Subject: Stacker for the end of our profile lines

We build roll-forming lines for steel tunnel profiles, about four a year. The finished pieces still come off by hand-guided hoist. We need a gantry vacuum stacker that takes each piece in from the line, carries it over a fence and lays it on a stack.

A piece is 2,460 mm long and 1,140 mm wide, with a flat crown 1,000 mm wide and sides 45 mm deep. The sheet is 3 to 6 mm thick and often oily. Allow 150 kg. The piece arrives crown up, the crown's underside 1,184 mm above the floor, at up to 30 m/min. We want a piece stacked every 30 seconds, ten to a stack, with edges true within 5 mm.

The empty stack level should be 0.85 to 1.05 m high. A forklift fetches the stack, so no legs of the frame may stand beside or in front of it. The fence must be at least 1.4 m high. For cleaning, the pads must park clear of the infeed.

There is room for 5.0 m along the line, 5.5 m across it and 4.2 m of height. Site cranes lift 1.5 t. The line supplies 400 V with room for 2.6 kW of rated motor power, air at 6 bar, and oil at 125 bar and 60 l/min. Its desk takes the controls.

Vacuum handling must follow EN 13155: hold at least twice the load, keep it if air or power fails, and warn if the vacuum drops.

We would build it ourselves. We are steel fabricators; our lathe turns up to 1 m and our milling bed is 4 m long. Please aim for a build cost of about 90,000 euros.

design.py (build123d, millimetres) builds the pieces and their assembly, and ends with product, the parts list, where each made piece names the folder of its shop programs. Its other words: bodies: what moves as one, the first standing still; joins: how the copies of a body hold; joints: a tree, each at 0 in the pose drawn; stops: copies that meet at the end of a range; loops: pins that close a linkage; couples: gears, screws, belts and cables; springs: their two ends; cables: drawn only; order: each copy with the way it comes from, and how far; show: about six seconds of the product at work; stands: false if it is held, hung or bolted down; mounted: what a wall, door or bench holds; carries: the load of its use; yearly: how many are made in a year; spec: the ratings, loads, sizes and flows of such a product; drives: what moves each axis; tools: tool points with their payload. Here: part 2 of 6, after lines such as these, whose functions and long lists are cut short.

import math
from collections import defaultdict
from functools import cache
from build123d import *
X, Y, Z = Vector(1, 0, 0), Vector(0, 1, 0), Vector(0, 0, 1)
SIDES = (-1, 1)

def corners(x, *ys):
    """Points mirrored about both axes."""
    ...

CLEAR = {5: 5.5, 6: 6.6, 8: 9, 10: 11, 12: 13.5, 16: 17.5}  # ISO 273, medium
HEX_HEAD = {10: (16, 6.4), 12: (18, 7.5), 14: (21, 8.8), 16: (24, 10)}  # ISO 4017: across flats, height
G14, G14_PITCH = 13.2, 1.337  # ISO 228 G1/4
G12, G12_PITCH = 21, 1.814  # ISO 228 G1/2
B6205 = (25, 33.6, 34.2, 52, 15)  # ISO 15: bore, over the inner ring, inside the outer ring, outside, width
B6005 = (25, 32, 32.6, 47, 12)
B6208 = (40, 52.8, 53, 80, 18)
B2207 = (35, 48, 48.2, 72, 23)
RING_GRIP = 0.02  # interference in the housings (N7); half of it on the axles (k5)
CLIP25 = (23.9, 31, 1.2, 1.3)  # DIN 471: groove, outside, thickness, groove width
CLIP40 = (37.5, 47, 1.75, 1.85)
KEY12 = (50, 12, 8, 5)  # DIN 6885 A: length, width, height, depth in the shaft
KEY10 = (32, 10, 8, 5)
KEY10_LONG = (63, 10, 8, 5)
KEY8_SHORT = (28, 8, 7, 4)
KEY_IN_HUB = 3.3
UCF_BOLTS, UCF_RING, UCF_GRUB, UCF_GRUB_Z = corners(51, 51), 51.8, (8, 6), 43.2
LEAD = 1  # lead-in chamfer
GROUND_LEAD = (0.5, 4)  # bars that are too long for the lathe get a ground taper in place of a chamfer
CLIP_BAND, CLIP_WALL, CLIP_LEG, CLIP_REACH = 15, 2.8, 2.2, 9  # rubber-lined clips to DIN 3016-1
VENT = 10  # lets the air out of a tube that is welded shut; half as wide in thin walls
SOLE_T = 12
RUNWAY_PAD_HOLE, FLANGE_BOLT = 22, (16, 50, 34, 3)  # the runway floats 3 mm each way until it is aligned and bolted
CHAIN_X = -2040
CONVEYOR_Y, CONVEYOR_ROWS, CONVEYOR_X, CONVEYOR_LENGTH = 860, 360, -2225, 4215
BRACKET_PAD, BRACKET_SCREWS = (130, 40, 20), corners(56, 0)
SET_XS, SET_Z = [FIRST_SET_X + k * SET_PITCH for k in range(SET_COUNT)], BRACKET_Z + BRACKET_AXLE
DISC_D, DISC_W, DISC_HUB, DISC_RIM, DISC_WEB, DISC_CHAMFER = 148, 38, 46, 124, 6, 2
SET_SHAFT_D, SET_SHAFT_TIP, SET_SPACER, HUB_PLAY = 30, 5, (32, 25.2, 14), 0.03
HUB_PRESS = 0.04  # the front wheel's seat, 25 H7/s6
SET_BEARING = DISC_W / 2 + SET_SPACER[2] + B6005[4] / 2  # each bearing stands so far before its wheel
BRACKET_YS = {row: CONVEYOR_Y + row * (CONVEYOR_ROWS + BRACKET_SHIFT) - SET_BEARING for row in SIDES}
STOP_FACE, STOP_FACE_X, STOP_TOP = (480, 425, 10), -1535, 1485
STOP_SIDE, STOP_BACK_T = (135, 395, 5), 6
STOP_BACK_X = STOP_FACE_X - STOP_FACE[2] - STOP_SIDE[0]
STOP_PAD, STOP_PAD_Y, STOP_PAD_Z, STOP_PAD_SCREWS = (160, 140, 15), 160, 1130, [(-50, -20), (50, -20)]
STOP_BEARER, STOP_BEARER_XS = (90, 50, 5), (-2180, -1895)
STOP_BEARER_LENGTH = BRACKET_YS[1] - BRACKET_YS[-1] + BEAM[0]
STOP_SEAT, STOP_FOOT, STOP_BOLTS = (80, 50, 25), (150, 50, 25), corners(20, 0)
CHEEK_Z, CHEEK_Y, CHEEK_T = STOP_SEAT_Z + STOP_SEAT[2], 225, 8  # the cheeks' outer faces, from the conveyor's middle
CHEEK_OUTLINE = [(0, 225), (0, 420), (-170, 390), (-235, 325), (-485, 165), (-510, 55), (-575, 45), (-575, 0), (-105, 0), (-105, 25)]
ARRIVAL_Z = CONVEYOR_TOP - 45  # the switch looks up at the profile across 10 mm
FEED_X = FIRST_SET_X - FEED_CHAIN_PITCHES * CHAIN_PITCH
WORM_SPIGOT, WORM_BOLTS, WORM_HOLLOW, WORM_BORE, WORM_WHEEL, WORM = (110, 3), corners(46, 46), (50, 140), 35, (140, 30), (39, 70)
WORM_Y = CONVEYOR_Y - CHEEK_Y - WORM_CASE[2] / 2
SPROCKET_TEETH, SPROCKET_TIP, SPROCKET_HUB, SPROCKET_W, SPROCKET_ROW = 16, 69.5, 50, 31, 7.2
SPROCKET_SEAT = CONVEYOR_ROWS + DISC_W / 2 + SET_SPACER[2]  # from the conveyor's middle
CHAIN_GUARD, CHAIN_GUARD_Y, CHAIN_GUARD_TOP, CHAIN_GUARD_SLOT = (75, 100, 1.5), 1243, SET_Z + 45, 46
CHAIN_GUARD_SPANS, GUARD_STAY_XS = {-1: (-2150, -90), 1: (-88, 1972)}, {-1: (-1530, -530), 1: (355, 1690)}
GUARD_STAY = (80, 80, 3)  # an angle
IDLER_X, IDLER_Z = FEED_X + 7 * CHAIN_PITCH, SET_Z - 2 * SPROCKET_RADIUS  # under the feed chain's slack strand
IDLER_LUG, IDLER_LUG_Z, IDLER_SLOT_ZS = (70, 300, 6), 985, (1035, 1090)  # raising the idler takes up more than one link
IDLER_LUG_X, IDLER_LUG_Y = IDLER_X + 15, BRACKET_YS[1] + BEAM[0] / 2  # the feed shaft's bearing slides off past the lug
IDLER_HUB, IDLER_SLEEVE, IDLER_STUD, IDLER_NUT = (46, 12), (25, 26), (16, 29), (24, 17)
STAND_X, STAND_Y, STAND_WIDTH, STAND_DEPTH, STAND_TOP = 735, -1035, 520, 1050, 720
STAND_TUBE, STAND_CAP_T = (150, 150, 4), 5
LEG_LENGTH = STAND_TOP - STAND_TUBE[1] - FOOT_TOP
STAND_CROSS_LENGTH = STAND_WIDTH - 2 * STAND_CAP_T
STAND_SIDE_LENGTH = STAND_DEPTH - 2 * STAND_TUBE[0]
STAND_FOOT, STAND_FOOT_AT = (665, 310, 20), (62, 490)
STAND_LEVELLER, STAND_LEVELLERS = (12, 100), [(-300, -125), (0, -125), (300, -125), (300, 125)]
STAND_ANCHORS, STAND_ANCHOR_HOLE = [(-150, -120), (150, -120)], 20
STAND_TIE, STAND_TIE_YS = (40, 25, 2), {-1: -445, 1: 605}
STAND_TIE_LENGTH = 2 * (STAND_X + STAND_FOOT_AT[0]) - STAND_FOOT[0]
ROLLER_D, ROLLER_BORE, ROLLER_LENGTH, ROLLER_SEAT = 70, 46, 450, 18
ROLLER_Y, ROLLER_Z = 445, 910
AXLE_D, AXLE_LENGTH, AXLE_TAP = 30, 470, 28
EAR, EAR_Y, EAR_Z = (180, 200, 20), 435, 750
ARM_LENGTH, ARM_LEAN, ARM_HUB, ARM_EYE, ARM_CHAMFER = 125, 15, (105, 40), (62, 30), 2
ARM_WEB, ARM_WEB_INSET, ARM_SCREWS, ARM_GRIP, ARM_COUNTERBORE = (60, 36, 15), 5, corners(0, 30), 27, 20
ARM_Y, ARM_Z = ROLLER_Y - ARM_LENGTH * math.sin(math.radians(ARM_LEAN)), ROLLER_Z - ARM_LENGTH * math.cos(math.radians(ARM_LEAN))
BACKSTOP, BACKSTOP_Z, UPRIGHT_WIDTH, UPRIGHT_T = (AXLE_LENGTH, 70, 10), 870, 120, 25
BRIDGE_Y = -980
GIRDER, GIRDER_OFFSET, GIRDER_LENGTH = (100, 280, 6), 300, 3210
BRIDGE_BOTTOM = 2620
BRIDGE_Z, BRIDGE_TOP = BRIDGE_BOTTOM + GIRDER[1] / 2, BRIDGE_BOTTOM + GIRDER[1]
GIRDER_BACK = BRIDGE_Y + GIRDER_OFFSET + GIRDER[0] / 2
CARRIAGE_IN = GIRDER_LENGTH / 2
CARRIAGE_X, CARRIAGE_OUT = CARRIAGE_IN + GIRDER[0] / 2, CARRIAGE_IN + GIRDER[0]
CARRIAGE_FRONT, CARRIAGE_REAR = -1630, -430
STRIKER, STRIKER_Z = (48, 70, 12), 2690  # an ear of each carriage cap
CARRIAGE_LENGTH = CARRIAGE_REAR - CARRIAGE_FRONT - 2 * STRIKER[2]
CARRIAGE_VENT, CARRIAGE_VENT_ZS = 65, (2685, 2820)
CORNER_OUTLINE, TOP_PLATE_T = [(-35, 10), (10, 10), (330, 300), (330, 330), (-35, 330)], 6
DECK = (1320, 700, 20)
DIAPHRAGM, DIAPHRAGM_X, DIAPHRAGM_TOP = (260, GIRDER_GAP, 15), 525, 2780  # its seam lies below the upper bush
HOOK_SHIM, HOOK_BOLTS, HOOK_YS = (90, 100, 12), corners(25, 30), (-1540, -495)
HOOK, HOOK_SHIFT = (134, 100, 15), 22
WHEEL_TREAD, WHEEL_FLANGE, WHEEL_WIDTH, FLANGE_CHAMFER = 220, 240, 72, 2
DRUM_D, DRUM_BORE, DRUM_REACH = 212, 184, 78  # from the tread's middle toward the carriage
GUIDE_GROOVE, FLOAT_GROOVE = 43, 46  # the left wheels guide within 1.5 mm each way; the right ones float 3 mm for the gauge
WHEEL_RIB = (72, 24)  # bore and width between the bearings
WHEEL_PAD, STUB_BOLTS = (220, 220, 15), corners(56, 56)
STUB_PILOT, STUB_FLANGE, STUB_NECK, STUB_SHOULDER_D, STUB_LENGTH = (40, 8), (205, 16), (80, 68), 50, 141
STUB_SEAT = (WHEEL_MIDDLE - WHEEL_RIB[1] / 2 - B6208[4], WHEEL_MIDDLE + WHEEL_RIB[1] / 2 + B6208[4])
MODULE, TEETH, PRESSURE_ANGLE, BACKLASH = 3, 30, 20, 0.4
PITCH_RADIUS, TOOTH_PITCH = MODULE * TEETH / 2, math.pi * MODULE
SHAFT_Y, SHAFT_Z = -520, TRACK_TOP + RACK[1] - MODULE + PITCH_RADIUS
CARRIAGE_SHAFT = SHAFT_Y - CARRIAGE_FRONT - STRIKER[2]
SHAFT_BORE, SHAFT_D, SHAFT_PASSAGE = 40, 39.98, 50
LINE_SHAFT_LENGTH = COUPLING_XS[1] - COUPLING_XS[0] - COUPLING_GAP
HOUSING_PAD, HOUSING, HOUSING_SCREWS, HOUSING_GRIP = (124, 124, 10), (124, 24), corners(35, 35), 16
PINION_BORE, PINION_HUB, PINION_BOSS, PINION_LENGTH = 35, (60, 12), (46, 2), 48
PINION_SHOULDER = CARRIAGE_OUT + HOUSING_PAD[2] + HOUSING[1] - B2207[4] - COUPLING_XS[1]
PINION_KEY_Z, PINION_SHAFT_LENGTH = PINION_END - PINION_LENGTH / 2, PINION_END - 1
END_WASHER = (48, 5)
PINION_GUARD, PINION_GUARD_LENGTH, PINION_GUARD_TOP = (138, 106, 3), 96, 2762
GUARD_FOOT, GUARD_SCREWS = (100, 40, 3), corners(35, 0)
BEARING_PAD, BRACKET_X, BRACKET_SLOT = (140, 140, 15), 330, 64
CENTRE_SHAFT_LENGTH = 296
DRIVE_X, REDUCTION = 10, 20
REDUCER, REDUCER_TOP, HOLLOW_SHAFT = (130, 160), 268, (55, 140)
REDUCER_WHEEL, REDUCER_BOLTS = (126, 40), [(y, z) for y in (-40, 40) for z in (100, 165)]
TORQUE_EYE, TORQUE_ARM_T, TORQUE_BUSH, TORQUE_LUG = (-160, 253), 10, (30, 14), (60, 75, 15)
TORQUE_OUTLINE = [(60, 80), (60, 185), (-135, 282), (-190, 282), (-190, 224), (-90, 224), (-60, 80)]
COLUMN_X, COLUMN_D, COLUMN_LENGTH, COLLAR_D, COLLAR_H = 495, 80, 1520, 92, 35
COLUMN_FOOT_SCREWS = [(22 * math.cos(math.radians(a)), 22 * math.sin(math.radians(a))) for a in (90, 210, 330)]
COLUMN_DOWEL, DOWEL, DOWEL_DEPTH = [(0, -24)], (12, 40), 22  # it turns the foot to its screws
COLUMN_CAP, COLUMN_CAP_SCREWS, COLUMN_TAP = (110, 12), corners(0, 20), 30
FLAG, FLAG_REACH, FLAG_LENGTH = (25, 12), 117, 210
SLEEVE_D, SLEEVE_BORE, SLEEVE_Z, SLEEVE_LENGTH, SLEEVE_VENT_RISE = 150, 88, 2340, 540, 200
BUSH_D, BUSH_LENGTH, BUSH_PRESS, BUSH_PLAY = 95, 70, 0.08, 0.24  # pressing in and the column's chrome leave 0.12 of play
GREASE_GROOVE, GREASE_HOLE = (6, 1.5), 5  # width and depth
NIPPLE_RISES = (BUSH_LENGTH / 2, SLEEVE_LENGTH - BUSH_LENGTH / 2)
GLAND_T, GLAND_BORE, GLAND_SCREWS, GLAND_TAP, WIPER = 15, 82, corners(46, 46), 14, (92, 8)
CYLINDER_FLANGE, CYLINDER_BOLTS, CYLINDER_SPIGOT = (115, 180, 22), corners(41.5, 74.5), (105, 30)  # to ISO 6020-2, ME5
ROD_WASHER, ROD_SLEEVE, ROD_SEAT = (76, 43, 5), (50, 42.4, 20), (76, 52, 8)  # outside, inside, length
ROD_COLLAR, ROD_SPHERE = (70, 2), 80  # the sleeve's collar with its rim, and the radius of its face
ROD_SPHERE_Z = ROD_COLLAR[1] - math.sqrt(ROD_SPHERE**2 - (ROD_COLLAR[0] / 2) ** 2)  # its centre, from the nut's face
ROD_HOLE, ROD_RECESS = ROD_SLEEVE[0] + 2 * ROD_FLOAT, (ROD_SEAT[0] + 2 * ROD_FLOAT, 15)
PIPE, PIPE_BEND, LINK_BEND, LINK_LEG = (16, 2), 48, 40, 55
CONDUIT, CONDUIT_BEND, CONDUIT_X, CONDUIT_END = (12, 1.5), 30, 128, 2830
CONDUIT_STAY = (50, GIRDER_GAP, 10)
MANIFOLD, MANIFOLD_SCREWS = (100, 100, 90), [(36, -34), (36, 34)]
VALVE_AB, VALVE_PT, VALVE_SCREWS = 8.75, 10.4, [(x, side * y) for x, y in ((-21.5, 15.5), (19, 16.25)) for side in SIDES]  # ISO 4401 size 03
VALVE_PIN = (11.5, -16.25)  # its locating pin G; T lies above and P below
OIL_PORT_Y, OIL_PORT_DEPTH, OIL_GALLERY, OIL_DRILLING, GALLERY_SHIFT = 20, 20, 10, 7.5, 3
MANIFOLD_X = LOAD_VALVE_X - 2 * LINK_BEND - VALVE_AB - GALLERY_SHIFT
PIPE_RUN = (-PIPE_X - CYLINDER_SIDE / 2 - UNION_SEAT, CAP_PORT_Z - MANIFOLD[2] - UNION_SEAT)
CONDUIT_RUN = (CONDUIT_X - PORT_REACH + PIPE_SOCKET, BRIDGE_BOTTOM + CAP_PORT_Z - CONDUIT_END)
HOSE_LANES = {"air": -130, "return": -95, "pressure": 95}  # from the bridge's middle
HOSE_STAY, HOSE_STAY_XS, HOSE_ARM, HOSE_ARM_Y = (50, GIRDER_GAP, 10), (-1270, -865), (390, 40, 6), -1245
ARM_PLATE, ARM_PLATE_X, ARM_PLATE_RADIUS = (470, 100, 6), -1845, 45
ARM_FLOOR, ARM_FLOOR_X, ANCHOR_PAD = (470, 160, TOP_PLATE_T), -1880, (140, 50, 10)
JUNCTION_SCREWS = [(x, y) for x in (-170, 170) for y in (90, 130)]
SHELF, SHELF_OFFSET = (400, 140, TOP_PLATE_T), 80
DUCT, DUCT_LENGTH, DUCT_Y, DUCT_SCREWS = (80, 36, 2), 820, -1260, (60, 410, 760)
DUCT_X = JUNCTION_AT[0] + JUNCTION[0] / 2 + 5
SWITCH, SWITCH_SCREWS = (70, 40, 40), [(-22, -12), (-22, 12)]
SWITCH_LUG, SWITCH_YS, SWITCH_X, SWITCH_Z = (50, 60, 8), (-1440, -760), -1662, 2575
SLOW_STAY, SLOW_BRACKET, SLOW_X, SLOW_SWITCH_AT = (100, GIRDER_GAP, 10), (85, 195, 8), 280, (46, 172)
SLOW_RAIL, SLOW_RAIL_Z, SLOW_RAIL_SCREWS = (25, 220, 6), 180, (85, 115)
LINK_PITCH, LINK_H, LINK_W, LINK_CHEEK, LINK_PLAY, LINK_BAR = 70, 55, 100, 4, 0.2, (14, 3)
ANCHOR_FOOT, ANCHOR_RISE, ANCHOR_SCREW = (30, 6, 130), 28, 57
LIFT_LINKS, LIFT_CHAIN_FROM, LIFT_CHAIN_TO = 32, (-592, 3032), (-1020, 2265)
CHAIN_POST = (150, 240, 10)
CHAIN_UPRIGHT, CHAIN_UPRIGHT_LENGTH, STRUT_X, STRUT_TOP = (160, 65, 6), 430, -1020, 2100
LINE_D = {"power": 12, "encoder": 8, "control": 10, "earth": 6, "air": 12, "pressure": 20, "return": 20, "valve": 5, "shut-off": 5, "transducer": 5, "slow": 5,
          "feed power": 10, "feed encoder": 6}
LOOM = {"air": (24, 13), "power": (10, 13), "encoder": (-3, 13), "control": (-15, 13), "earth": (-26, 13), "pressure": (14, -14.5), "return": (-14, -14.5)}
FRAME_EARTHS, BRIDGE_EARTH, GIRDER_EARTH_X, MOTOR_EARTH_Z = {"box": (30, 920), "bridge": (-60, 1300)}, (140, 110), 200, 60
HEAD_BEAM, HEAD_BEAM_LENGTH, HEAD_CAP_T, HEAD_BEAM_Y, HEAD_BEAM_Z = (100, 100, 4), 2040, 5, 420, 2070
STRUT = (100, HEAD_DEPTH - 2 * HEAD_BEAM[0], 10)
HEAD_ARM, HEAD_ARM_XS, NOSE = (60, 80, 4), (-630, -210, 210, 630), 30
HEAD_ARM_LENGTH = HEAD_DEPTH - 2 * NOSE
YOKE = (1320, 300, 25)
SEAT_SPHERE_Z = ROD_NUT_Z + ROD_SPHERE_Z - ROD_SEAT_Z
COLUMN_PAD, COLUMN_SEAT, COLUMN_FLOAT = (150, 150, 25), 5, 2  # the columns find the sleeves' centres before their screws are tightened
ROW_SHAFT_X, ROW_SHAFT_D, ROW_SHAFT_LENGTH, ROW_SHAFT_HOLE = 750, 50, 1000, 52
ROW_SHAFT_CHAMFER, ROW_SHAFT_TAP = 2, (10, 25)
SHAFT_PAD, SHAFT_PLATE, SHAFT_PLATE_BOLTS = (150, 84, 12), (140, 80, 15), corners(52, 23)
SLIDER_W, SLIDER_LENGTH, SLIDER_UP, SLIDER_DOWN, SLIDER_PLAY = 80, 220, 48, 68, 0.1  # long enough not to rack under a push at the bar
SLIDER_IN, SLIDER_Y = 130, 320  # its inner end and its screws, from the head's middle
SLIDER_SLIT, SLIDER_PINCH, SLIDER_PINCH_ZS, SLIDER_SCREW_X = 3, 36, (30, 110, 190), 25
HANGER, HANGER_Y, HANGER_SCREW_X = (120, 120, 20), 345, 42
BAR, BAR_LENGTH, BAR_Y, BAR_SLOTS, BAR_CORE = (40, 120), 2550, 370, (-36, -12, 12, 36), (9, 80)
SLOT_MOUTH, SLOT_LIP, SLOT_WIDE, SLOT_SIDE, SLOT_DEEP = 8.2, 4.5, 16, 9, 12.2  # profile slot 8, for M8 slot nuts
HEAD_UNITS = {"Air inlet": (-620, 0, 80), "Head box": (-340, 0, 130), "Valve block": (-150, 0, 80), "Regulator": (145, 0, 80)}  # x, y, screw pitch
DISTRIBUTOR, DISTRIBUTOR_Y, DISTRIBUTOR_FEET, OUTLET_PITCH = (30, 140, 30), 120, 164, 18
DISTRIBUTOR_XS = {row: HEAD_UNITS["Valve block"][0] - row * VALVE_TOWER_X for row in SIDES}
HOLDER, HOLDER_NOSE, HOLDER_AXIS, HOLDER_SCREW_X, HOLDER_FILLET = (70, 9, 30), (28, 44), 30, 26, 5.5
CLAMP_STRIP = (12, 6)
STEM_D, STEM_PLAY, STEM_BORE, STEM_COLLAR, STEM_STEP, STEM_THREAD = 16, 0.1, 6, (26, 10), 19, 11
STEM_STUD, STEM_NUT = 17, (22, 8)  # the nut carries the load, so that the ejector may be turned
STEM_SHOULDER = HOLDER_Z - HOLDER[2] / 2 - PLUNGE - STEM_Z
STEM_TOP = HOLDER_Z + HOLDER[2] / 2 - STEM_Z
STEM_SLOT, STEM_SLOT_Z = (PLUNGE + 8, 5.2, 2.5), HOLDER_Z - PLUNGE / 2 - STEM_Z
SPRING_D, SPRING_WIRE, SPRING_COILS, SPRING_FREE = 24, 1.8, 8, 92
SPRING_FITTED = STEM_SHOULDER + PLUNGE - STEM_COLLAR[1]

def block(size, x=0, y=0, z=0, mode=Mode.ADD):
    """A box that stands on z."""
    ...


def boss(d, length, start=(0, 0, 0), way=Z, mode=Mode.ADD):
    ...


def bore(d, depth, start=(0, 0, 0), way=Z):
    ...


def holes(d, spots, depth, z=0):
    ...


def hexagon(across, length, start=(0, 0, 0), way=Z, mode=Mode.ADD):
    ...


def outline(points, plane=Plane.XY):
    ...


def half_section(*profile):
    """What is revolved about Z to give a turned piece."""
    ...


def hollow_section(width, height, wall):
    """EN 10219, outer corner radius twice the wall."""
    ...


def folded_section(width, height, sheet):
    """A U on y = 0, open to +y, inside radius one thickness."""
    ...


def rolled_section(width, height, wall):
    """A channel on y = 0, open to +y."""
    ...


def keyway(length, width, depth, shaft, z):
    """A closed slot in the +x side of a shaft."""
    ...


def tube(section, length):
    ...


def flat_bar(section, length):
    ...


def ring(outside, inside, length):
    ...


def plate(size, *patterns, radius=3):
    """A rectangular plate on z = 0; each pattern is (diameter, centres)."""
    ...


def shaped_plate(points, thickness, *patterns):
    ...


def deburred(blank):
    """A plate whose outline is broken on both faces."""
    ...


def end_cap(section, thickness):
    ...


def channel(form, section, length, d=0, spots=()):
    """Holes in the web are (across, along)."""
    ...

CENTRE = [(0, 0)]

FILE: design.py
def keyed_bore(d, key, length):
    """Through a hub that stands on z = 0, with a lead-in at both ends and the keyway toward +x."""
    reach = d / 2 + KEY_IN_HUB
    revolve(half_section((0, 0), (d + 2 * LEAD, 0), (d, LEAD), (d, length - LEAD), (d + 2 * LEAD, length), (0, length)), Axis.Z, mode=Mode.SUBTRACT)
    block((reach, key[1], length), x=reach / 2, mode=Mode.SUBTRACT)


def make_conveyor_wheel():
    recess = (DISC_W - DISC_WEB) / 2
    with BuildPart() as piece:
        boss(DISC_D, DISC_W)
        chamfer(piece.edges().filter_by(GeomType.CIRCLE), DISC_CHAMFER)
        with BuildSketch(Plane.XY, Plane.XY.offset(DISC_W - recess)):
            Circle(DISC_RIM / 2)
            Circle(DISC_HUB / 2, mode=Mode.SUBTRACT)
        extrude(amount=recess, mode=Mode.SUBTRACT)
        keyed_bore(B6005[0], KEY8_SHORT, DISC_W)
    return piece.part


def shaft_end(seat, groove, side):
    """The turned profile from a shaft's tip to the end of its lead-in, without the circlip's groove."""
    tip = groove + side * SET_SHAFT_TIP
    return [(seat - 2 * LEAD, tip), (seat, tip - side * LEAD)]


def circlip_groove(groove, side):
    far = groove + side * CLIP25[3]
    revolve(half_section((CLIP25[0], groove), (CLIP25[1], groove), (CLIP25[1], far), (CLIP25[0], far)), Axis.Z, mode=Mode.SUBTRACT)


def wheel_shaft_ends():
    """For each end the groove's place, and the profile from the tip to the shoulder; z counts from the conveyor's middle."""
    tight, easy, pressed, hub = B6005[0] + RING_GRIP / 2, B6005[0] - HUB_PLAY, B6005[0] + HUB_PRESS, -CONVEYOR_ROWS - DISC_W / 2
    front, rear, bearing = -CONVEYOR_ROWS - SET_BEARING - B6005[4] / 2, SPROCKET_SEAT + SPROCKET_W, CONVEYOR_ROWS - SET_BEARING + B6005[4] / 2
    return {-1: (front, [*shaft_end(tight, front, -1), (tight, hub - 2), (pressed, hub - 1), (pressed, hub + DISC_W)]),
            1: (rear, [*shaft_end(easy, rear, 1), (easy, bearing + 2), (tight, bearing + 1), (tight, bearing - B6005[4])])}


def wheel_shaft_keys():
    return -CONVEYOR_ROWS, CONVEYOR_ROWS, SPROCKET_SEAT + SPROCKET_W / 2


def make_wheel_shaft():
    ends = wheel_shaft_ends()
    front, rear = [ends[side][1] for side in SIDES]
    with BuildPart() as piece:
        revolve(half_section((0, front[0][1]), *front, (SET_SHAFT_D, front[-1][1]), (SET_SHAFT_D, rear[-1][1]), *reversed(rear), (0, rear[0][1])), Axis.Z)
        for side in SIDES:
            circlip_groove(ends[side][0], side)
        for z in wheel_shaft_keys():
            keyway(KEY8_SHORT[0], KEY8_SHORT[1], KEY8_SHORT[3], B6005[0], z)
    return piece.part


def make_wheel_spacer():
    with BuildPart() as piece:
        add(ring(*SET_SPACER))
        chamfer(piece.edges().filter_by(GeomType.CIRCLE).group_by(SortBy.RADIUS)[0], LEAD / 2)
    return piece.part


def feed_shaft_ends():
    """The reducer's end and the sprocket's, each from the tip to the shoulder; z counts from the conveyor's middle."""
    seat, easy, shoulder = WORM_BORE - HUB_PLAY, B6005[0] - HUB_PLAY, WORM_Y - CONVEYOR_Y + WORM_HOLLOW[1] / 2
    tip = shoulder - WORM_HOLLOW[1] + 1
    return {-1: [(seat - 2 * LEAD, tip), (seat, tip + LEAD), (seat, shoulder), (SHAFT_D - 1, shoulder), (SHAFT_D, shoulder + 0.5)],
            1: [*shaft_end(easy, SPROCKET_SEAT + SPROCKET_W, 1), (easy, SPROCKET_SEAT), (SHAFT_D - 2 * LEAD, SPROCKET_SEAT), (SHAFT_D, SPROCKET_SEAT - LEAD)]}


def make_feed_shaft():
    """Ground bar, 40 h7."""
    front, rear = feed_shaft_ends().values()
    with BuildPart() as piece:
        revolve(half_section((0, front[0][1]), *front, *reversed(rear), (0, rear[0][1])), Axis.Z)
        circlip_groove(SPROCKET_SEAT + SPROCKET_W, 1)
        keyway(KEY10_LONG[0], KEY10_LONG[1], KEY10_LONG[3], WORM_BORE, WORM_Y - CONVEYOR_Y)
        keyway(KEY8_SHORT[0], KEY8_SHORT[1], KEY8_SHORT[3], B6005[0], wheel_shaft_keys()[-1])
        bore(10, AXLE_TAP, (0, 0, front[0][1]))
    return piece.part


def chain_guard_slots(side):
    start, end = CHAIN_GUARD_SPANS[side]
    return [x - start for x in (FEED_X, IDLER_X, *SET_XS) if start < x < end]


def chain_guard(side):
    """A hood over the chains; it is slotted for the shafts on its +x side."""
    start, end = CHAIN_GUARD_SPANS[side]
    with BuildPart() as piece:
        extrude(rolled_section(*CHAIN_GUARD), end - start)
        with BuildSketch(Plane.YZ):
            with Locations(*[(CHAIN_GUARD_TOP - SET_Z + CHAIN_GUARD[1] / 2, z) for z in chain_guard_slots(side)]):
                SlotCenterToCenter(CHAIN_GUARD[1], CHAIN_GUARD_SLOT)
        extrude(amount=CHAIN_GUARD[0], mode=Mode.SUBTRACT)
    return piece.part


def make_left_chain_guard():
    return chain_guard(-1)


def make_right_chain_guard():
    return chain_guard(1)


def make_chain_guard_end():
    return plate(CHAIN_GUARD, radius=1)


def make_guard_stay():
    (leg, upright, wall), length = GUARD_STAY, BRACKET_PAD[0]
    with BuildPart() as piece:
        extrude(outline([(0, 0), (leg, 0), (leg, wall), (wall, wall), (wall, upright), (0, upright)]), length, dir=Z)
        for along, _ in BRACKET_SCREWS:
            bore(CLEAR[8], wall, (CHAIN_GUARD_Y - BRACKET_YS[1], 0, length / 2 + along), Y)
    return piece.part


def make_idler_lug():
    """Its +x points to the feed shaft."""
    low, high = IDLER_SLOT_ZS
    with BuildPart() as piece:
        add(plate(IDLER_LUG))
        with BuildSketch(), Locations((IDLER_LUG_X - IDLER_X, (low + high) / 2 - IDLER_LUG_Z)):
            SlotCenterToCenter(high - low, CLEAR[IDLER_STUD[0]], rotation=90)
        extrude(amount=IDLER_LUG[2], mode=Mode.SUBTRACT)
    return piece.part


def make_stop_bearer():
    return channel(rolled_section, STOP_BEARER, STOP_BEARER_LENGTH)


def make_stop_seat():
    return plate(STOP_SEAT, (12, STOP_BOLTS))


def make_stop_foot():
    return plate(STOP_FOOT, (CLEAR[12], [(x - (STOP_FOOT[0] - STOP_SEAT[0]) / 2, y) for x, y in STOP_BOLTS]))


def stop_cheek(*patterns):
    """Its origin lies under the stop's back; the patterns are about the feed shaft."""
    return deburred(shaped_plate(CHEEK_OUTLINE, CHEEK_T, *[(d, [(FEED_X - STOP_BACK_X + x, SET_Z - CHEEK_Z + z) for x, z in spots]) for d, spots in patterns]))


def make_front_stop_cheek():
    return stop_cheek((WORM_SPIGOT[0] + 0.4, CENTRE), (CLEAR[10], WORM_BOLTS))


def make_rear_stop_cheek():
    return stop_cheek((SHAFT_PASSAGE + 6, CENTRE))


def make_stop_face():
    middle = STOP_TOP - STOP_FACE[1] / 2
    pad_screws = [(side * STOP_PAD_Y + y, STOP_PAD_Z + z - middle) for side in SIDES for y, z in STOP_PAD_SCREWS]
    return deburred(plate(STOP_FACE, (8, pad_screws), (5, [(y, ARRIVAL_Z + z - middle) for z, y in SWITCH_SCREWS])))


def make_stop_side():
    return plate(STOP_SIDE, radius=1)


def make_stop_back():
    return plate((STOP_FACE[0] - 2 * STOP_SIDE[2], STOP_SIDE[1], STOP_BACK_T), radius=1)


def make_stop_cap():
    return deburred(plate((STOP_SIDE[0], STOP_FACE[0], STOP_SIDE[2]), radius=1))


def vented_tube(section, length, way):
    with BuildPart() as piece:
        extrude(hollow_section(*section), length)
        bore(VENT / 2, max(section), (0, 0, length / 2), way)
    return piece.part


def make_stand_leg():
    return vented_tube(STAND_TUBE, LEG_LENGTH, Y)


def make_stand_cross_beam():
    return vented_tube(STAND_TUBE, STAND_CROSS_LENGTH, -Y)


def make_stand_side_beam():
    return vented_tube(STAND_TUBE, STAND_SIDE_LENGTH, -Y)


def make_stand_cap():
    return end_cap(STAND_TUBE, STAND_CAP_T)


def make_stand_foot():
    return deburred(plate(STAND_FOOT, (12, STAND_LEVELLERS), (STAND_ANCHOR_HOLE, STAND_ANCHORS)))


def make_stand_sole():
    return deburred(plate((STAND_FOOT[0], STAND_FOOT[1], SOLE_T), (STAND_ANCHOR_HOLE, STAND_ANCHORS)))


def make_stand_tie():
    return tube(STAND_TIE, STAND_TIE_LENGTH)


def make_stand_ear():
    """Its +x points to the front."""
    hub = Pos(ARM_Y - EAR_Y, ARM_Z - EAR_Z) * Rot(0, 0, -ARM_LEAN)
    return plate(EAR, (12, [tuple((hub * Pos(*spot)).position)[:2] for spot in ARM_SCREWS]))


def round_boss(size):
    with BuildPart() as piece:
        boss(*size)
        chamfer(piece.edges().filter_by(GeomType.CIRCLE), ARM_CHAMFER)
    return piece.part


def make_arm_hub():
    with BuildPart() as piece:
        add(round_boss(ARM_HUB))
        holes(CLEAR[12], ARM_SCREWS, ARM_HUB[1])
        holes(ARM_COUNTERBORE, ARM_SCREWS, ARM_HUB[1], ARM_GRIP)
    return piece.part


def make_arm_eye():
    with BuildPart() as piece:
        add(round_boss(ARM_EYE))
        bore(CLEAR[10], ARM_EYE[1])
    return piece.part


def make_roller_arm():
    """The web between hub and eye; its origin is the hub's axis."""
    root, neck, thickness = ARM_WEB
    with BuildPart() as piece:
        with BuildSketch():
            Polygon((-root / 2, 0), (root / 2, 0), (neck / 2, ARM_LENGTH), (-neck / 2, ARM_LENGTH), align=None)
            Circle(ARM_HUB[0] / 2, mode=Mode.SUBTRACT)
            with Locations((0, ARM_LENGTH)):
                Circle(ARM_EYE[0] / 2, mode=Mode.SUBTRACT)
        extrude(amount=thickness)
    return piece.part


def make_roller_upright():
    with BuildPart() as piece:
        with BuildSketch() as face:
            with Locations((0, STAND_TOP - ROLLER_Z)):
                Rectangle(UPRIGHT_WIDTH, ROLLER_Z - STAND_TOP + UPRIGHT_T, align=(Align.CENTER, Align.MIN))
            chamfer(face.vertices().group_by(Axis.Y)[-1], 10)
        extrude(amount=UPRIGHT_T)
        holes(CLEAR[10], CENTRE, UPRIGHT_T)
    return piece.part


def make_roller_guard():
    return deburred(plate(BACKSTOP))


def make_roller():
    seat, end = B6205[3] - RING_GRIP, ROLLER_LENGTH
    with BuildPart() as piece:
        boss(ROLLER_D, end)
        bore(ROLLER_BORE, end)
        bore(seat, ROLLER_SEAT)
        bore(seat, ROLLER_SEAT, (0, 0, end), -Z)
        rims = piece.edges().filter_by(GeomType.CIRCLE).group_by(Axis.Z)
        chamfer(rims[0] + rims[-1], LEAD)
    return piece.part


def make_roller_axle():
    seat, shoulder = B6205[0] + RING_GRIP / 2, (AXLE_LENGTH - ROLLER_LENGTH) / 2 + ROLLER_SEAT
    groove = shoulder - B6205[4]
    end = [(0, 0), (seat - 2 * LEAD, 0), (seat, LEAD), (seat, groove - CLIP25[3]), (CLIP25[0], groove - CLIP25[3]), (CLIP25[0], groove), (seat, groove), (seat, shoulder), (AXLE_D, shoulder)]
    with BuildPart() as piece:
        revolve(half_section(*end, *[(d, AXLE_LENGTH - z) for d, z in reversed(end)]), Axis.Z)
        bore(10, AXLE_TAP)
        bore(10, AXLE_TAP, (0, 0, AXLE_LENGTH), -Z)
    return piece.part


# ======== Bridge


def make_front_girder():
    with BuildPart() as piece:
        extrude(hollow_section(*GIRDER), GIRDER_LENGTH)
        for along in DUCT_SCREWS:
            bore(5, GIRDER[1], (DUCT_Y - BRIDGE_Y + GIRDER_OFFSET, 0, CARRIAGE_IN + DUCT_X + along), Y)
    return piece.part


def make_rear_girder():
    with BuildPart() as piece:
        add(vented_tube(GIRDER, GIRDER_LENGTH, -X))
        bore(6, GIRDER[1], (0, 0, CARRIAGE_IN + GIRDER_EARTH_X), Y)
    return piece.part


def clip_screws():
    """For each hose along the bridge, the side of its clip's leg and where the screw stands from the bridge's middle."""
    legs = {"air": -1, "return": 1, "pressure": -1}
    return {line: (leg, HOSE_LANES[line] + leg * (LINE_D[line] / 2 + CLIP_REACH)) for line, leg in legs.items()}

def carriage_taps():
    """Mouth and way in. Both walls are tapped for the pinion's guard and the top for the hose clips, so that it serves either end."""
    rise, middle = PINION_GUARD_TOP + GUARD_FOOT[1] / 2 - BRIDGE_Z, BRIDGE_Y - CARRIAGE_FRONT - STRIKER[2]
    guard = [((side * GIRDER[0] / 2, rise, CARRIAGE_SHAFT + along), -side * X) for side in SIDES for along, _ in GUARD_SCREWS]
    return guard + [((0, GIRDER[1] / 2, middle + y), -Y) for _, y in clip_screws().values()]


def make_carriage():
    with BuildPart() as piece:
        extrude(hollow_section(*GIRDER), CARRIAGE_LENGTH)
        bore(SHAFT_PASSAGE, GIRDER[0], (-GIRDER[0] / 2, SHAFT_Z - BRIDGE_Z, CARRIAGE_SHAFT), X)
        for mouth, way in carriage_taps():
            bore(6, GIRDER[2], mouth, way)
        for z in CARRIAGE_VENT_ZS:
            bore(VENT, GIRDER[0], (0, z - BRIDGE_Z, CARRIAGE_VENT), -X)
    return piece.part


def make_carriage_cap():
    """Its ear passes over the rack, and meets the buffer."""
    with BuildPart() as piece:
        with BuildSketch() as face:
            RectangleRounded(GIRDER[0], GIRDER[1], 2 * GIRDER[2])
            with Locations(((GIRDER[0] + STRIKER[0]) / 2, STRIKER_Z - BRIDGE_Z)):
                Rectangle(STRIKER[0], STRIKER[1])
            fillet(face.vertices().filter_by(lambda v: abs(v.Y - STRIKER_Z + BRIDGE_Z) < STRIKER[1] / 2 + 1), 5)
        extrude(amount=STRIKER[2])
    return piece.part


def make_corner_gusset():
    return deburred(shaped_plate(CORNER_OUTLINE, TOP_PLATE_T))


def make_deck():
    manifold_screws = [(MANIFOLD_X + x, y) for x, y in MANIFOLD_SCREWS]
    return deburred(plate(DECK, (SLEEVE_D + 0.4, corners(COLUMN_X, 0)), (CYLINDER_SPIGOT[0] + 0.5, CENTRE), (16, CYLINDER_BOLTS), (8, manifold_screws)))


def make_diaphragm():
    return plate(DIAPHRAGM, (SLEEVE_D + 0.4, [(COLUMN_X - DIAPHRAGM_X, 0)]))


def make_hook_shim():
    return plate(HOOK_SHIM, (10, HOOK_BOLTS))


def make_hook_plate():
    return plate(HOOK, (CLEAR[10], [(x - HOOK_SHIFT, y) for x, y in HOOK_BOLTS]), radius=12)


def make_wheel_pad():
    return plate(WHEEL_PAD, (STUB_PILOT[0] + 0.4, CENTRE), (12, STUB_BOLTS))


def make_stub_flange():
    with BuildPart() as piece:
        boss(*STUB_FLANGE)
        bore(STUB_PILOT[0] + 0.2, STUB_FLANGE[1])
        holes(CLEAR[12], STUB_BOLTS, STUB_FLANGE[1])
    return piece.part


def make_wheel_stub():
    """Its pilot passes through the flange, to which its neck is welded."""
    (pilot, pilot_h), flange_h, (neck, neck_h), seat = STUB_PILOT, STUB_FLANGE[1], STUB_NECK, B6208[0] + RING_GRIP / 2
    shoulder, groove = STUB_SEAT
    with BuildPart() as piece:
        revolve(half_section(
            (0, -pilot_h), (pilot - 2 * LEAD, -pilot_h), (pilot, LEAD - pilot_h), (pilot, flange_h),
            (neck, flange_h), (neck, neck_h), (STUB_SHOULDER_D, neck_h), (STUB_SHOULDER_D, shoulder), (seat, shoulder),
            (seat, groove), (CLIP40[0], groove), (CLIP40[0], groove + CLIP40[3]), (seat, groove + CLIP40[3]),
            (seat, STUB_LENGTH - LEAD), (seat - 2 * LEAD, STUB_LENGTH), (0, STUB_LENGTH)), Axis.Z)
    return piece.part


def wheel_ends():
    """For the drum's end and the outer one: the outside as far as the flange, and the bore as far as the rib between the bearings."""
    face, seat, blend = WHEEL_WIDTH / 2, B6208[3] - RING_GRIP, (WHEEL_FLANGE - DRUM_D) / 2
    inside = [(seat + 2 * LEAD, face), (seat, face - LEAD), (seat, WHEEL_RIB[1] / 2), (WHEEL_RIB[0], WHEEL_RIB[1] / 2)]
    drum = [(DRUM_D - 6, -DRUM_REACH), (DRUM_D, 3 - DRUM_REACH), (DRUM_D, 3 - face - blend), (WHEEL_FLANGE, 3 - face)]
    hollow = [(DRUM_BORE + 2 * LEAD, -DRUM_REACH), (DRUM_BORE, LEAD - DRUM_REACH), (DRUM_BORE, -face), *[(d, -z) for d, z in inside]]
    return {-1: (drum, hollow), 1: ([(WHEEL_FLANGE - 6, face), (WHEEL_FLANGE, face - 3)], inside)}


def bridge_wheel(groove):
    """A drum with two low flanges; its hollow end reaches over the stub's neck."""
    (drum, hollow), (rim, inside) = wheel_ends().values()
    flank = [(WHEEL_TREAD, groove / 2), (WHEEL_FLANGE - 2 * FLANGE_CHAMFER, groove / 2), (WHEEL_FLANGE, groove / 2 + FLANGE_CHAMFER)]
    tread = [*[(d, -z) for d, z in reversed(flank)], *flank]
    with BuildPart() as piece:
        revolve(half_section(*drum, *tread, *reversed(rim), *inside, *reversed(hollow)), Axis.Z)
    return piece.part


def make_guide_wheel():
    return bridge_wheel(GUIDE_GROOVE)


def make_floating_wheel():
    return bridge_wheel(FLOAT_GROOVE)


def make_bearing_pad():
    return plate(BEARING_PAD, (SHAFT_PASSAGE + 6, CENTRE), (14, UCF_BOLTS))


def make_bearing_bracket():
    """Its origin is the shaft's axis; the half shaft comes in through the slot."""
    reach, half = SHAFT_Y - GIRDER_BACK, BEARING_PAD[0] / 2
    with BuildPart() as piece:
        with BuildSketch():
            with Locations(((half - reach) / 2, 0)):
                RectangleRounded(half + reach, BEARING_PAD[1], 3)
            with Locations((half / 2, 0)):
                SlotCenterToCenter(half, BRACKET_SLOT, mode=Mode.SUBTRACT)
        extrude(amount=BEARING_PAD[2])
        holes(14, UCF_BOLTS, BEARING_PAD[2])
    return piece.part


def make_housing_pad():
    return plate(HOUSING_PAD, (SHAFT_PASSAGE + 6, CENTRE), (8, HOUSING_SCREWS), radius=12)


def make_pinion_housing():
    """Its bearing stands next to the pinion's teeth; the play of its screws sets the mesh."""
    with BuildPart() as piece:
        boss(*HOUSING)
        bore(B2207[3] - RING_GRIP, HOUSING[1])
        chamfer(piece.edges().filter_by(GeomType.CIRCLE), LEAD)
        holes(CLEAR[8], HOUSING_SCREWS, HOUSING[1])
        holes(15, HOUSING_SCREWS, HOUSING[1], HOUSING_GRIP)
    return piece.part


def tapered_bar(d, length):
    lead, run = GROUND_LEAD
    revolve(half_section((0, 0), (d - 2 * lead, 0), (d, run), (d, length - run), (d - 2 * lead, length), (0, length)), Axis.Z)


def make_line_shaft():
    """Ground bar, 40 h7."""
    with BuildPart() as piece:
        tapered_bar(SHAFT_D, LINE_SHAFT_LENGTH)
    return piece.part


def pinion_shaft_profile():
    """From the pinion's end to the coupling's: pinion seat, bearing seat, shank."""
    seat, tight, step = PINION_BORE - 0.02, B2207[0] + RING_GRIP / 2, PINION_SHOULDER + B2207[4] - 1
    return [(seat - 2 * LEAD, PINION_SHAFT_LENGTH), (seat, PINION_SHAFT_LENGTH - LEAD), (seat, step + 1), (tight, step), (tight, PINION_SHOULDER),
            (SHAFT_D - 1, PINION_SHOULDER), (SHAFT_D, PINION_SHOULDER - 0.5)]


def make_pinion_shaft():
    with BuildPart() as piece:
        revolve(half_section((0, PINION_SHAFT_LENGTH), *pinion_shaft_profile(), (SHAFT_D, LEAD), (SHAFT_D - 2 * LEAD, 0), (0, 0)), Axis.Z)
        keyway(KEY10[0], KEY10[1], KEY10[3], PINION_BORE, PINION_KEY_Z)
        bore(10, AXLE_TAP, (0, 0, PINION_SHAFT_LENGTH), -Z)
    return piece.part


def make_centre_shaft():
    with BuildPart() as piece:
        Cylinder(SHAFT_D / 2, CENTRE_SHAFT_LENGTH)
        chamfer(piece.edges().filter_by(GeomType.CIRCLE), LEAD)
        for side in SIDES:
            near = DRIVE_X + side * HOLLOW_SHAFT[1] / 2
            far = near + side * CLIP40[3]
            revolve(half_section((CLIP40[0], near), (CLIP40[1], near), (CLIP40[1], far), (CLIP40[0], far)), Axis.Z, mode=Mode.SUBTRACT)
        keyway(KEY12[0], KEY12[1], KEY12[3], SHAFT_BORE, DRIVE_X)
    return piece.part


def make_pinion():
    pressure = math.radians(PRESSURE_ANGLE)
    base, root, tip = PITCH_RADIUS * math.cos(pressure), PITCH_RADIUS - 1.25 * MODULE, PITCH_RADIUS + MODULE
    radii = [base + (tip - base) * k / 5 for k in range(6)]

    def flank(radius, tooth, side):
        roll = math.acos(min(base / radius, 1))
        half = (TOOTH_PITCH / 2 - BACKLASH) / (2 * PITCH_RADIUS) + math.tan(pressure) - pressure - math.tan(roll) + roll
        angle = 2 * math.pi * tooth / TEETH + side * half
        return radius * math.cos(angle), radius * math.sin(angle)

    with BuildPart() as piece:
        with BuildSketch(Plane.XY.offset(PINION_HUB[1])):
            with BuildLine():
                for tooth in range(TEETH):
                    for side in SIDES:
                        Line(flank(root, tooth, side), flank(base, tooth, side))
                        Spline(*[flank(radius, tooth, side) for radius in radii])
                    ThreePointArc(flank(tip, tooth, -1), flank(tip, tooth, 0), flank(tip, tooth, 1))
                    ThreePointArc(flank(root, tooth, 1), flank(root, tooth + 0.5, 0), flank(root, tooth + 1, -1))
            make_face()
        extrude(amount=PINION_LENGTH - PINION_HUB[1] - PINION_BOSS[1], dir=Z)
        boss(*PINION_HUB)
        boss(*PINION_BOSS, (0, 0, PINION_LENGTH), -Z)
        revolve(half_section((0, 0), (PINION_BORE, 0), (PINION_BORE, PINION_LENGTH - 0.5), (PINION_BORE + 1, PINION_LENGTH), (0, PINION_LENGTH)), Axis.Z, mode=Mode.SUBTRACT)
        reach = PINION_BORE / 2 + KEY_IN_HUB
        block((reach, KEY10[1], PINION_LENGTH), x=reach / 2, mode=Mode.SUBTRACT)
    return piece.part


def make_pinion_guard():
    """A hood whose flanges end 6 mm over the rack, before both nips."""
    return channel(folded_section, PINION_GUARD, PINION_GUARD_LENGTH)


def make_guard_end():
    return plate(PINION_GUARD, radius=2 * PINION_GUARD[2])


def make_guard_foot():
    return plate(GUARD_FOOT, (CLEAR[6], GUARD_SCREWS))


def make_end_washer():
    return ring(END_WASHER[0], CLEAR[10], END_WASHER[1])


def make_torque_arm():
    return shaped_plate(TORQUE_OUTLINE, TORQUE_ARM_T, (CLEAR[10], REDUCER_BOLTS), (TORQUE_BUSH[0], [TORQUE_EYE]))


def make_torque_lug():
    return plate(TORQUE_LUG, (12, [(0, SHAFT_Z + TORQUE_EYE[1] - BRIDGE_TOP - TORQUE_LUG[1] / 2)]))


def make_chain_arm():
    with BuildPart() as piece:
        with BuildSketch() as face:
            Rectangle(ARM_PLATE[0], ARM_PLATE[1], align=(Align.CENTER, Align.MIN))
            fillet(face.vertices().group_by(Axis.Y)[-1], ARM_PLATE_RADIUS)
        extrude(amount=ARM_PLATE[2])
    return deburred(piece.part)


def make_chain_arm_floor():
    return deburred(plate(ARM_FLOOR))


def make_anchor_pad():
    return plate(ANCHOR_PAD, (6, corners(ANCHOR_SCREW, 0)))


def make_chain_post():
    rise = LIFT_CHAIN_FROM[1] - LINK_PITCH / 2 - DIAPHRAGM_TOP - CHAIN_POST[1] / 2
    return plate(CHAIN_POST, (6, [(side * ANCHOR_SCREW, rise) for side in SIDES]))


def make_hose_stay():
    return deburred(plate(HOSE_STAY, (6, [(0, y) for _, y in clip_screws().values()])))


def make_hose_arm():
    """It carries both oil hoses where they leave the travel chain."""
    middle, reach = CHAIN_X + CARRIAGE_OUT + HOSE_ARM[0] / 2, LOOM["pressure"][0] + LINE_D["pressure"] / 2 + CLIP_REACH
    return deburred(plate(HOSE_ARM, (6, [(middle + side * reach, 0) for side in SIDES])))


def make_box_shelf():
    return deburred(plate(SHELF, (6, [(x, y - SHELF_OFFSET) for x, y in JUNCTION_SCREWS + [BRIDGE_EARTH]])))


def make_switch_lug():
    drop = BRIDGE_BOTTOM - SWITCH_LUG[0] / 2 - SWITCH_Z
    return plate(SWITCH_LUG, (5, [(x + drop, y) for x, y in SWITCH_SCREWS]))


def make_switch_stay():
    return deburred(plate(SLOW_STAY))


def make_switch_bracket():
    spots = [(SLOW_SWITCH_AT[0] + x, SLOW_SWITCH_AT[1] + y) for x, y in SWITCH_SCREWS] + [(0, z) for z in SLOW_RAIL_SCREWS]
    return plate(SLOW_BRACKET, (5, [(x, z - SLOW_BRACKET[1] / 2) for x, z in spots]))


def make_switch_rail():
    return plate(SLOW_RAIL, (CLEAR[5], [(0, z - SLOW_RAIL_Z) for z in SLOW_RAIL_SCREWS]))


# ======== Lift


def make_guide_sleeve():
    with BuildPart() as piece:
        boss(SLEEVE_D, SLEEVE_LENGTH)
        bore(SLEEVE_BORE, SLEEVE_LENGTH)
        for end, inward in ((0, 1), (SLEEVE_LENGTH, -1)):
            seat = [(0, 0), (BUSH_D + 2 * LEAD, 0), (BUSH_D, LEAD), (BUSH_D, BUSH_LENGTH), (0, BUSH_LENGTH)]
            revolve(half_section(*[(d, end + inward * z) for d, z in seat]), Axis.Z, mode=Mode.SUBTRACT)
        for z in (0, SLEEVE_LENGTH - GLAND_TAP):
            holes(6, GLAND_SCREWS, GLAND_TAP, z)
        bore(GREASE_HOLE, SLEEVE_D / 2, (0, 0, SLEEVE_VENT_RISE), -Y)
        for z in NIPPLE_RISES:
            bore(7, SLEEVE_D / 2, (0, 0, z), Y)
            bore(8, 10, (0, SLEEVE_D / 2, z), -Y)  # M8 x 1 for a nipple to DIN 71412
    return piece.part


def make_guide_bush():
    """Grease runs round its outer groove and through the hole into the inner one."""
    outside, inside, (width, depth) = BUSH_D + BUSH_PRESS, COLUMN_D + BUSH_PLAY, GREASE_GROOVE
    with BuildPart() as piece:
        boss(outside, BUSH_LENGTH)
        bore(inside, BUSH_LENGTH)
        chamfer(piece.edges().filter_by(GeomType.CIRCLE), LEAD)
        with BuildSketch(Plane.XZ):
            with Locations(*[(d / 2, BUSH_LENGTH / 2) for d in (inside, outside)]):
                Rectangle(2 * depth, width)
        revolve(axis=Axis.Z, mode=Mode.SUBTRACT)
        bore(GREASE_HOLE, BUSH_D, (0, 0, BUSH_LENGTH / 2), X)
    return piece.part


def make_gland():
    with BuildPart() as piece:
        revolve(half_section((WIPER[0] + 1, 0), (SLEEVE_D, 0), (SLEEVE_D, GLAND_T - LEAD), (SLEEVE_D - 2 * LEAD, GLAND_T), (GLAND_BORE + 2 * LEAD, GLAND_T),
                             (GLAND_BORE, GLAND_T - LEAD), (GLAND_BORE, WIPER[1]), WIPER, (WIPER[0], 0.5)), Axis.Z)
        holes(CLEAR[6], GLAND_SCREWS, GLAND_T)
    return piece.part


def make_column():
    with BuildPart() as piece:
        tapered_bar(COLUMN_D, COLUMN_LENGTH)
        holes(12, COLUMN_FOOT_SCREWS, COLUMN_TAP)
        holes(DOWEL[0], COLUMN_DOWEL, DOWEL_DEPTH + 3)
        holes(10, COLUMN_CAP_SCREWS, COLUMN_TAP, COLUMN_LENGTH - COLUMN_TAP)
    return piece.part


def make_column_collar():
    """It lands on the upper gland at the end of the stroke, while the chrome is still in the wiper."""
    with BuildPart() as piece:
        boss(COLLAR_D, COLLAR_H)
        chamfer(piece.edges().filter_by(GeomType.CIRCLE), LEAD)
        holes(CLEAR[10], COLUMN_CAP_SCREWS, COLLAR_H)
    return piece.part


def make_column_cap():
    with BuildPart() as piece:
        boss(*COLUMN_CAP)
        holes(CLEAR[10], COLUMN_CAP_SCREWS, COLUMN_CAP[1])
    return piece.part


def make_flag_cap():
    reach = FLAG_REACH + FLAG[0] / 2
    with BuildPart() as piece:
        boss(*COLUMN_CAP)
        block((reach, 30, COLUMN_CAP[1]), x=-reach / 2)
        holes(CLEAR[10], COLUMN_CAP_SCREWS, COLUMN_CAP[1])
    return piece.part


def make_flag():
    return flat_bar(FLAG, FLAG_LENGTH)


def make_rod_washer():
    """It stands clear of the yoke, and meets it only when the cylinder pushes."""
    return ring(*ROD_WASHER)


def make_rod_sleeve():
    """The nut clamps it and the washer against the rod's shoulder; the head hangs on its spherical collar."""
    outside, inside, length = ROD_SLEEVE
    with BuildPart() as piece:
        boss(ROD_COLLAR[0], length)
        with Locations((0, 0, ROD_SPHERE_Z)):
            Sphere(ROD_SPHERE, mode=Mode.INTERSECT)
        boss(outside, length)
        bore(inside, length)
        chamfer(piece.edges().filter_by(GeomType.CIRCLE).group_by(SortBy.RADIUS)[0], LEAD / 2)
    return piece.part


def make_rod_seat():
    """It swivels on the sleeve's collar, and its back slides in the yoke; the room round the sleeve is packed with MoS2 grease."""
    with BuildPart() as piece:
        add(ring(*ROD_SEAT))
        chamfer(piece.edges().group_by(Axis.Z)[-1], LEAD / 2)
        with Locations((0, 0, SEAT_SPHERE_Z)):
            Sphere(ROD_SPHERE, mode=Mode.SUBTRACT)
    return piece.part


def oil_ports():
    """For P, T, A and B: the mouth, the way in, and the end of its drilling from the valve face, which the gallery passes on its outer side."""
    half, middle, wide, high = MANIFOLD[0] / 2, MANIFOLD[2] / 2, VALVE_AB + GALLERY_SHIFT, VALVE_PT + GALLERY_SHIFT
    return {"P": (Vector(-half, OIL_PORT_Y, middle - high), X, Vector(0, OIL_PORT_Y, middle - VALVE_PT)),
            "T": (Vector(-half, -OIL_PORT_Y, middle + high), X, Vector(0, -OIL_PORT_Y, middle + VALVE_PT)),
            "A": (Vector(-wide, 0, MANIFOLD[2]), -Z, Vector(-VALVE_AB, 0, middle)),
            "B": (Vector(wide, MANIFOLD[1] / 2, middle), -Y, Vector(VALVE_AB, 0, middle))}


def make_oil_manifold():
    with BuildPart() as piece:
        block(MANIFOLD)
        for mouth, way, crossing in oil_ports().values():
            bore(G12, OIL_PORT_DEPTH, mouth, way)
            bore(OIL_GALLERY, (crossing - mouth).dot(way) + OIL_DRILLING / 2, mouth, way)
            bore(OIL_DRILLING, MANIFOLD[1], crossing, -Y)
        for x, z in VALVE_SCREWS:
            bore(5, 11, (x, -MANIFOLD[1] / 2, MANIFOLD[2] / 2 + z), Y)
        bore(4, 5, (VALVE_PIN[0], -MANIFOLD[1] / 2, MANIFOLD[2] / 2 + VALVE_PIN[1]), Y)
        holes(CLEAR[8], MANIFOLD_SCREWS, MANIFOLD[2])
    return piece.part


def bent_pipe(section, run, radius):
    """Out along x, then down."""
    with BuildPart() as piece:
        with BuildLine():
            FilletPolyline((0, 0, 0), (run[0], 0, 0), (run[0], 0, -run[1]), radius=radius)
        with BuildSketch(Plane.YZ):
            Circle(section[0] / 2)
            Circle(section[0] / 2 - section[1], mode=Mode.SUBTRACT)
        sweep()
    return piece.part


def make_feed_pipe():
    return bent_pipe(PIPE, PIPE_RUN, PIPE_BEND)


def make_link_pipe():
    """A U that goes into both its unions at once; its legs spring to their distance."""
    with BuildPart() as piece:
        with BuildLine():
            Line((0, 0), (0, LINK_LEG))
            CenterArc((LINK_BEND, LINK_LEG), LINK_BEND, 180, -180)
            Line((2 * LINK_BEND, LINK_LEG), (2 * LINK_BEND, 0))
        with BuildSketch(Plane.XZ):
            Circle(PIPE[0] / 2)
            Circle(PIPE[0] / 2 - PIPE[1], mode=Mode.SUBTRACT)
        sweep()
    return piece.part


def make_conduit():
    return bent_pipe(CONDUIT, CONDUIT_RUN, CONDUIT_BEND)


def make_conduit_stay():
    """The conduit swings into the open slot."""
    with BuildPart() as piece:
        with BuildSketch():
            RectangleRounded(CONDUIT_STAY[0], CONDUIT_STAY[1], 3)
            with Locations((CONDUIT_STAY[0] / 2, 0)):
                SlotCenterToCenter(CONDUIT_STAY[0], CONDUIT[0] + 0.6, mode=Mode.SUBTRACT)
        extrude(amount=CONDUIT_STAY[2])
    return deburred(piece.part)


# ======== Head


def head_screws():
    """Where the air and signal units are screwed to the yoke."""
    spots = [(x, y + side * pitch / 2) for x, y, pitch in HEAD_UNITS.values() for side in SIDES]
    return spots + [(x + side * DISTRIBUTOR_FEET / 2, row * DISTRIBUTOR_Y) for row, x in DISTRIBUTOR_XS.items() for side in SIDES]


def make_yoke():
    """The rod's seat lies in the recess of its underside."""
    with BuildPart() as piece:
        add(plate(YOKE, (COLUMN_D + COLUMN_FLOAT, corners(COLUMN_X, 0)), (ROD_HOLE, CENTRE), (6, head_screws())))
        bore(*ROD_RECESS)
    return deburred(piece.part)


def make_column_pad():
    """Both seats are milled in one set-up after the head is welded."""
    with BuildPart() as piece:
        add(plate(COLUMN_PAD, (12 + COLUMN_FLOAT, COLUMN_FOOT_SCREWS + COLUMN_DOWEL)))
        bore(COLUMN_D + COLUMN_FLOAT, COLUMN_SEAT, (0, 0, COLUMN_PAD[2]), -Z)
    return piece.part


def make_head_arm():
    return vented_tube(HEAD_ARM, HEAD_ARM_LENGTH, -Y)


def make_arm_nose():
    with BuildPart() as piece:
        with BuildSketch(Plane.XZ):
            Polygon((-NOSE / 2, 0), (NOSE / 2, 0), (NOSE / 2, HEAD_ARM[1] - NOSE), (-NOSE / 2, HEAD_ARM[1]), align=None)
        extrude(amount=HEAD_ARM[0] / 2, both=True)
    return piece.part


def make_head_beam():
    with BuildPart() as piece:
        extrude(hollow_section(*HEAD_BEAM), HEAD_BEAM_LENGTH)
        for side in SIDES:
            bore(ROW_SHAFT_HOLE, HEAD_BEAM[0], (-HEAD_BEAM[0] / 2, 0, HEAD_BEAM_LENGTH / 2 + side * ROW_SHAFT_X), X)
    return piece.part


def make_head_beam_cap():
    return end_cap(HEAD_BEAM, HEAD_CAP_T)


def make_chain_strut():
    return deburred(plate(STRUT))


def make_chain_upright():
    return channel(rolled_section, CHAIN_UPRIGHT, CHAIN_UPRIGHT_LENGTH)


def make_shaft_pad():
    return plate(SHAFT_PAD, (ROW_SHAFT_HOLE, CENTRE), (10, SHAFT_PLATE_BOLTS))


def make_shaft_plate():
    with BuildPart() as piece:
        add(plate(SHAFT_PLATE, (ROW_SHAFT_D + 0.3, CENTRE), (CLEAR[10], SHAFT_PLATE_BOLTS)))
        bore(8, SHAFT_PLATE[1], (0, 0, SHAFT_PLATE[2] / 2), Y)
    return piece.part


def make_row_shaft():
    """The threads in its ends take a puller."""
    with BuildPart() as piece:
        boss(ROW_SHAFT_D, ROW_SHAFT_LENGTH)
        chamfer(piece.edges().filter_by(GeomType.CIRCLE), ROW_SHAFT_CHAMFER)
        bore(*ROW_SHAFT_TAP)
        bore(*ROW_SHAFT_TAP, (0, 0, ROW_SHAFT_LENGTH), -Z)
    return piece.part


def make_row_clamp():
    """A slit block that three screws pinch on the row shaft."""
    with BuildPart() as piece:
        block((SLIDER_W, SLIDER_UP + SLIDER_DOWN, SLIDER_LENGTH), y=(SLIDER_UP - SLIDER_DOWN) / 2)
        bore(ROW_SHAFT_D + SLIDER_PLAY, SLIDER_LENGTH)
        chamfer(piece.edges().filter_by(GeomType.CIRCLE), LEAD)
        block((SLIDER_SLIT, SLIDER_UP, SLIDER_LENGTH), y=SLIDER_UP / 2, mode=Mode.SUBTRACT)
        for z in SLIDER_PINCH_ZS:
            bore(CLEAR[8], SLIDER_W, (0, SLIDER_PINCH, z), X)
            bore(8, 26, (0, SLIDER_PINCH, z), -X)
        for side in SIDES:
            bore(10, 25, (side * SLIDER_SCREW_X, -SLIDER_DOWN, SLIDER_Y - SLIDER_IN), Y)
    return piece.part


def make_hanger():
    return plate(HANGER, (CLEAR[8], [(side * HANGER_SCREW_X, BAR_Y - HANGER_Y) for side in SIDES]), (CLEAR[10], [(side * SLIDER_SCREW_X, SLIDER_Y - HANGER_Y) for side in SIDES]))


def make_gripper_bar():
    half = [(SLOT_MOUTH / 2, 0), (SLOT_MOUTH / 2, SLOT_LIP), (SLOT_WIDE / 2, SLOT_LIP), (SLOT_WIDE / 2, SLOT_SIDE), (SLOT_WIDE / 2 - SLOT_DEEP + SLOT_SIDE, SLOT_DEEP)]
    mouths = [Location((side * BAR[0] / 2, z), 90 * side) for side in SIDES for z in BAR_SLOTS] + [Location((0, -BAR[1] / 2)), Location((0, BAR[1] / 2), 180)]
    with BuildPart() as piece:
        with BuildSketch():
            RectangleRounded(*BAR, 3)
            RectangleRounded(*BAR_CORE, 3, mode=Mode.SUBTRACT)
            with Locations(*mouths):
                Polygon(*half, *[(-x, y) for x, y in reversed(half)], align=None, mode=Mode.SUBTRACT)
        extrude(amount=BAR_LENGTH)
    return piece.part


def make_stem_holder():
    """Its back lies on the bar at y = 0."""
    with BuildPart() as piece:
        with BuildSketch() as face:
            Rectangle(HOLDER[0], HOLDER[1], align=(Align.CENTER, Align.MIN))
            Rectangle(*HOLDER_NOSE, align=(Align.CENTER, Align.MIN))
            fillet(face.vertices().filter_by(lambda v: abs(v.X) < HOLDER_SCREW_X and v.Y > 0), HOLDER_FILLET)
        extrude(amount=HOLDER[2])
        with Locations((0, HOLDER_AXIS, HOLDER[2])):
            CounterSinkHole(STEM_D / 2, STEM_D / 2 + 0.5, counter_sink_angle=90)
        for side in SIDES:
            bore(CLEAR[6], HOLDER[1], (side * HOLDER_SCREW_X, 0, HOLDER[2] / 2), Y)
        bore(5, HOLDER_NOSE[1], (0, HOLDER_AXIS, HOLDER[2] / 2), Y)
    return piece.part


def make_clamp_strip():
    return plate((HOLDER[0], *CLAMP_STRIP), (6, corners(HOLDER_SCREW_X, 0)), radius=2)

def make_stem():
    shank, end = STEM_D - STEM_PLAY, STEM_TOP + STEM_STUD
    with BuildPart() as piece:
        revolve(half_section(
            (0, 0), (STEM_COLLAR[0] - 2 * LEAD, 0), (STEM_COLLAR[0], LEAD), STEM_COLLAR, (STEM_STEP, STEM_COLLAR[1]), (STEM_STEP, STEM_SHOULDER), (shank, STEM_SHOULDER),
            (shank, STEM_TOP - 0.5), (shank - 1, STEM_TOP), (11, STEM_TOP), (11, STEM_TOP + 3), (G14, STEM_TOP + 3), (G14, end - LEAD), (G14 - 2 * LEAD, end), (0, end)), Axis.Z)
        bore(STEM_BORE, end)
        bore(G14, STEM_THREAD)
        keyway(*STEM_SLOT, STEM_D, STEM_SLOT_Z)
    return piece.part


def make_stem_spring():
    """The room that its coils take; it presses with 31 N, and with 79 N at full plunge."""
    return ring(SPRING_D, SPRING_D - 2 * SPRING_WIRE, SPRING_FITTED)


# ======== Bought parts


def make_bolt(d, length):
    with BuildPart() as piece:
        hexagon(*HEX_HEAD[d])
        boss(d, length, way=-Z)
    return piece.part


def make_flange_bolt():
    d, length, *flange = FLANGE_BOLT
    with BuildPart() as piece:
        hexagon(HEX_HEAD[d][0], 15)
        boss(*flange)
        boss(d, length, way=-Z)
    return piece.part
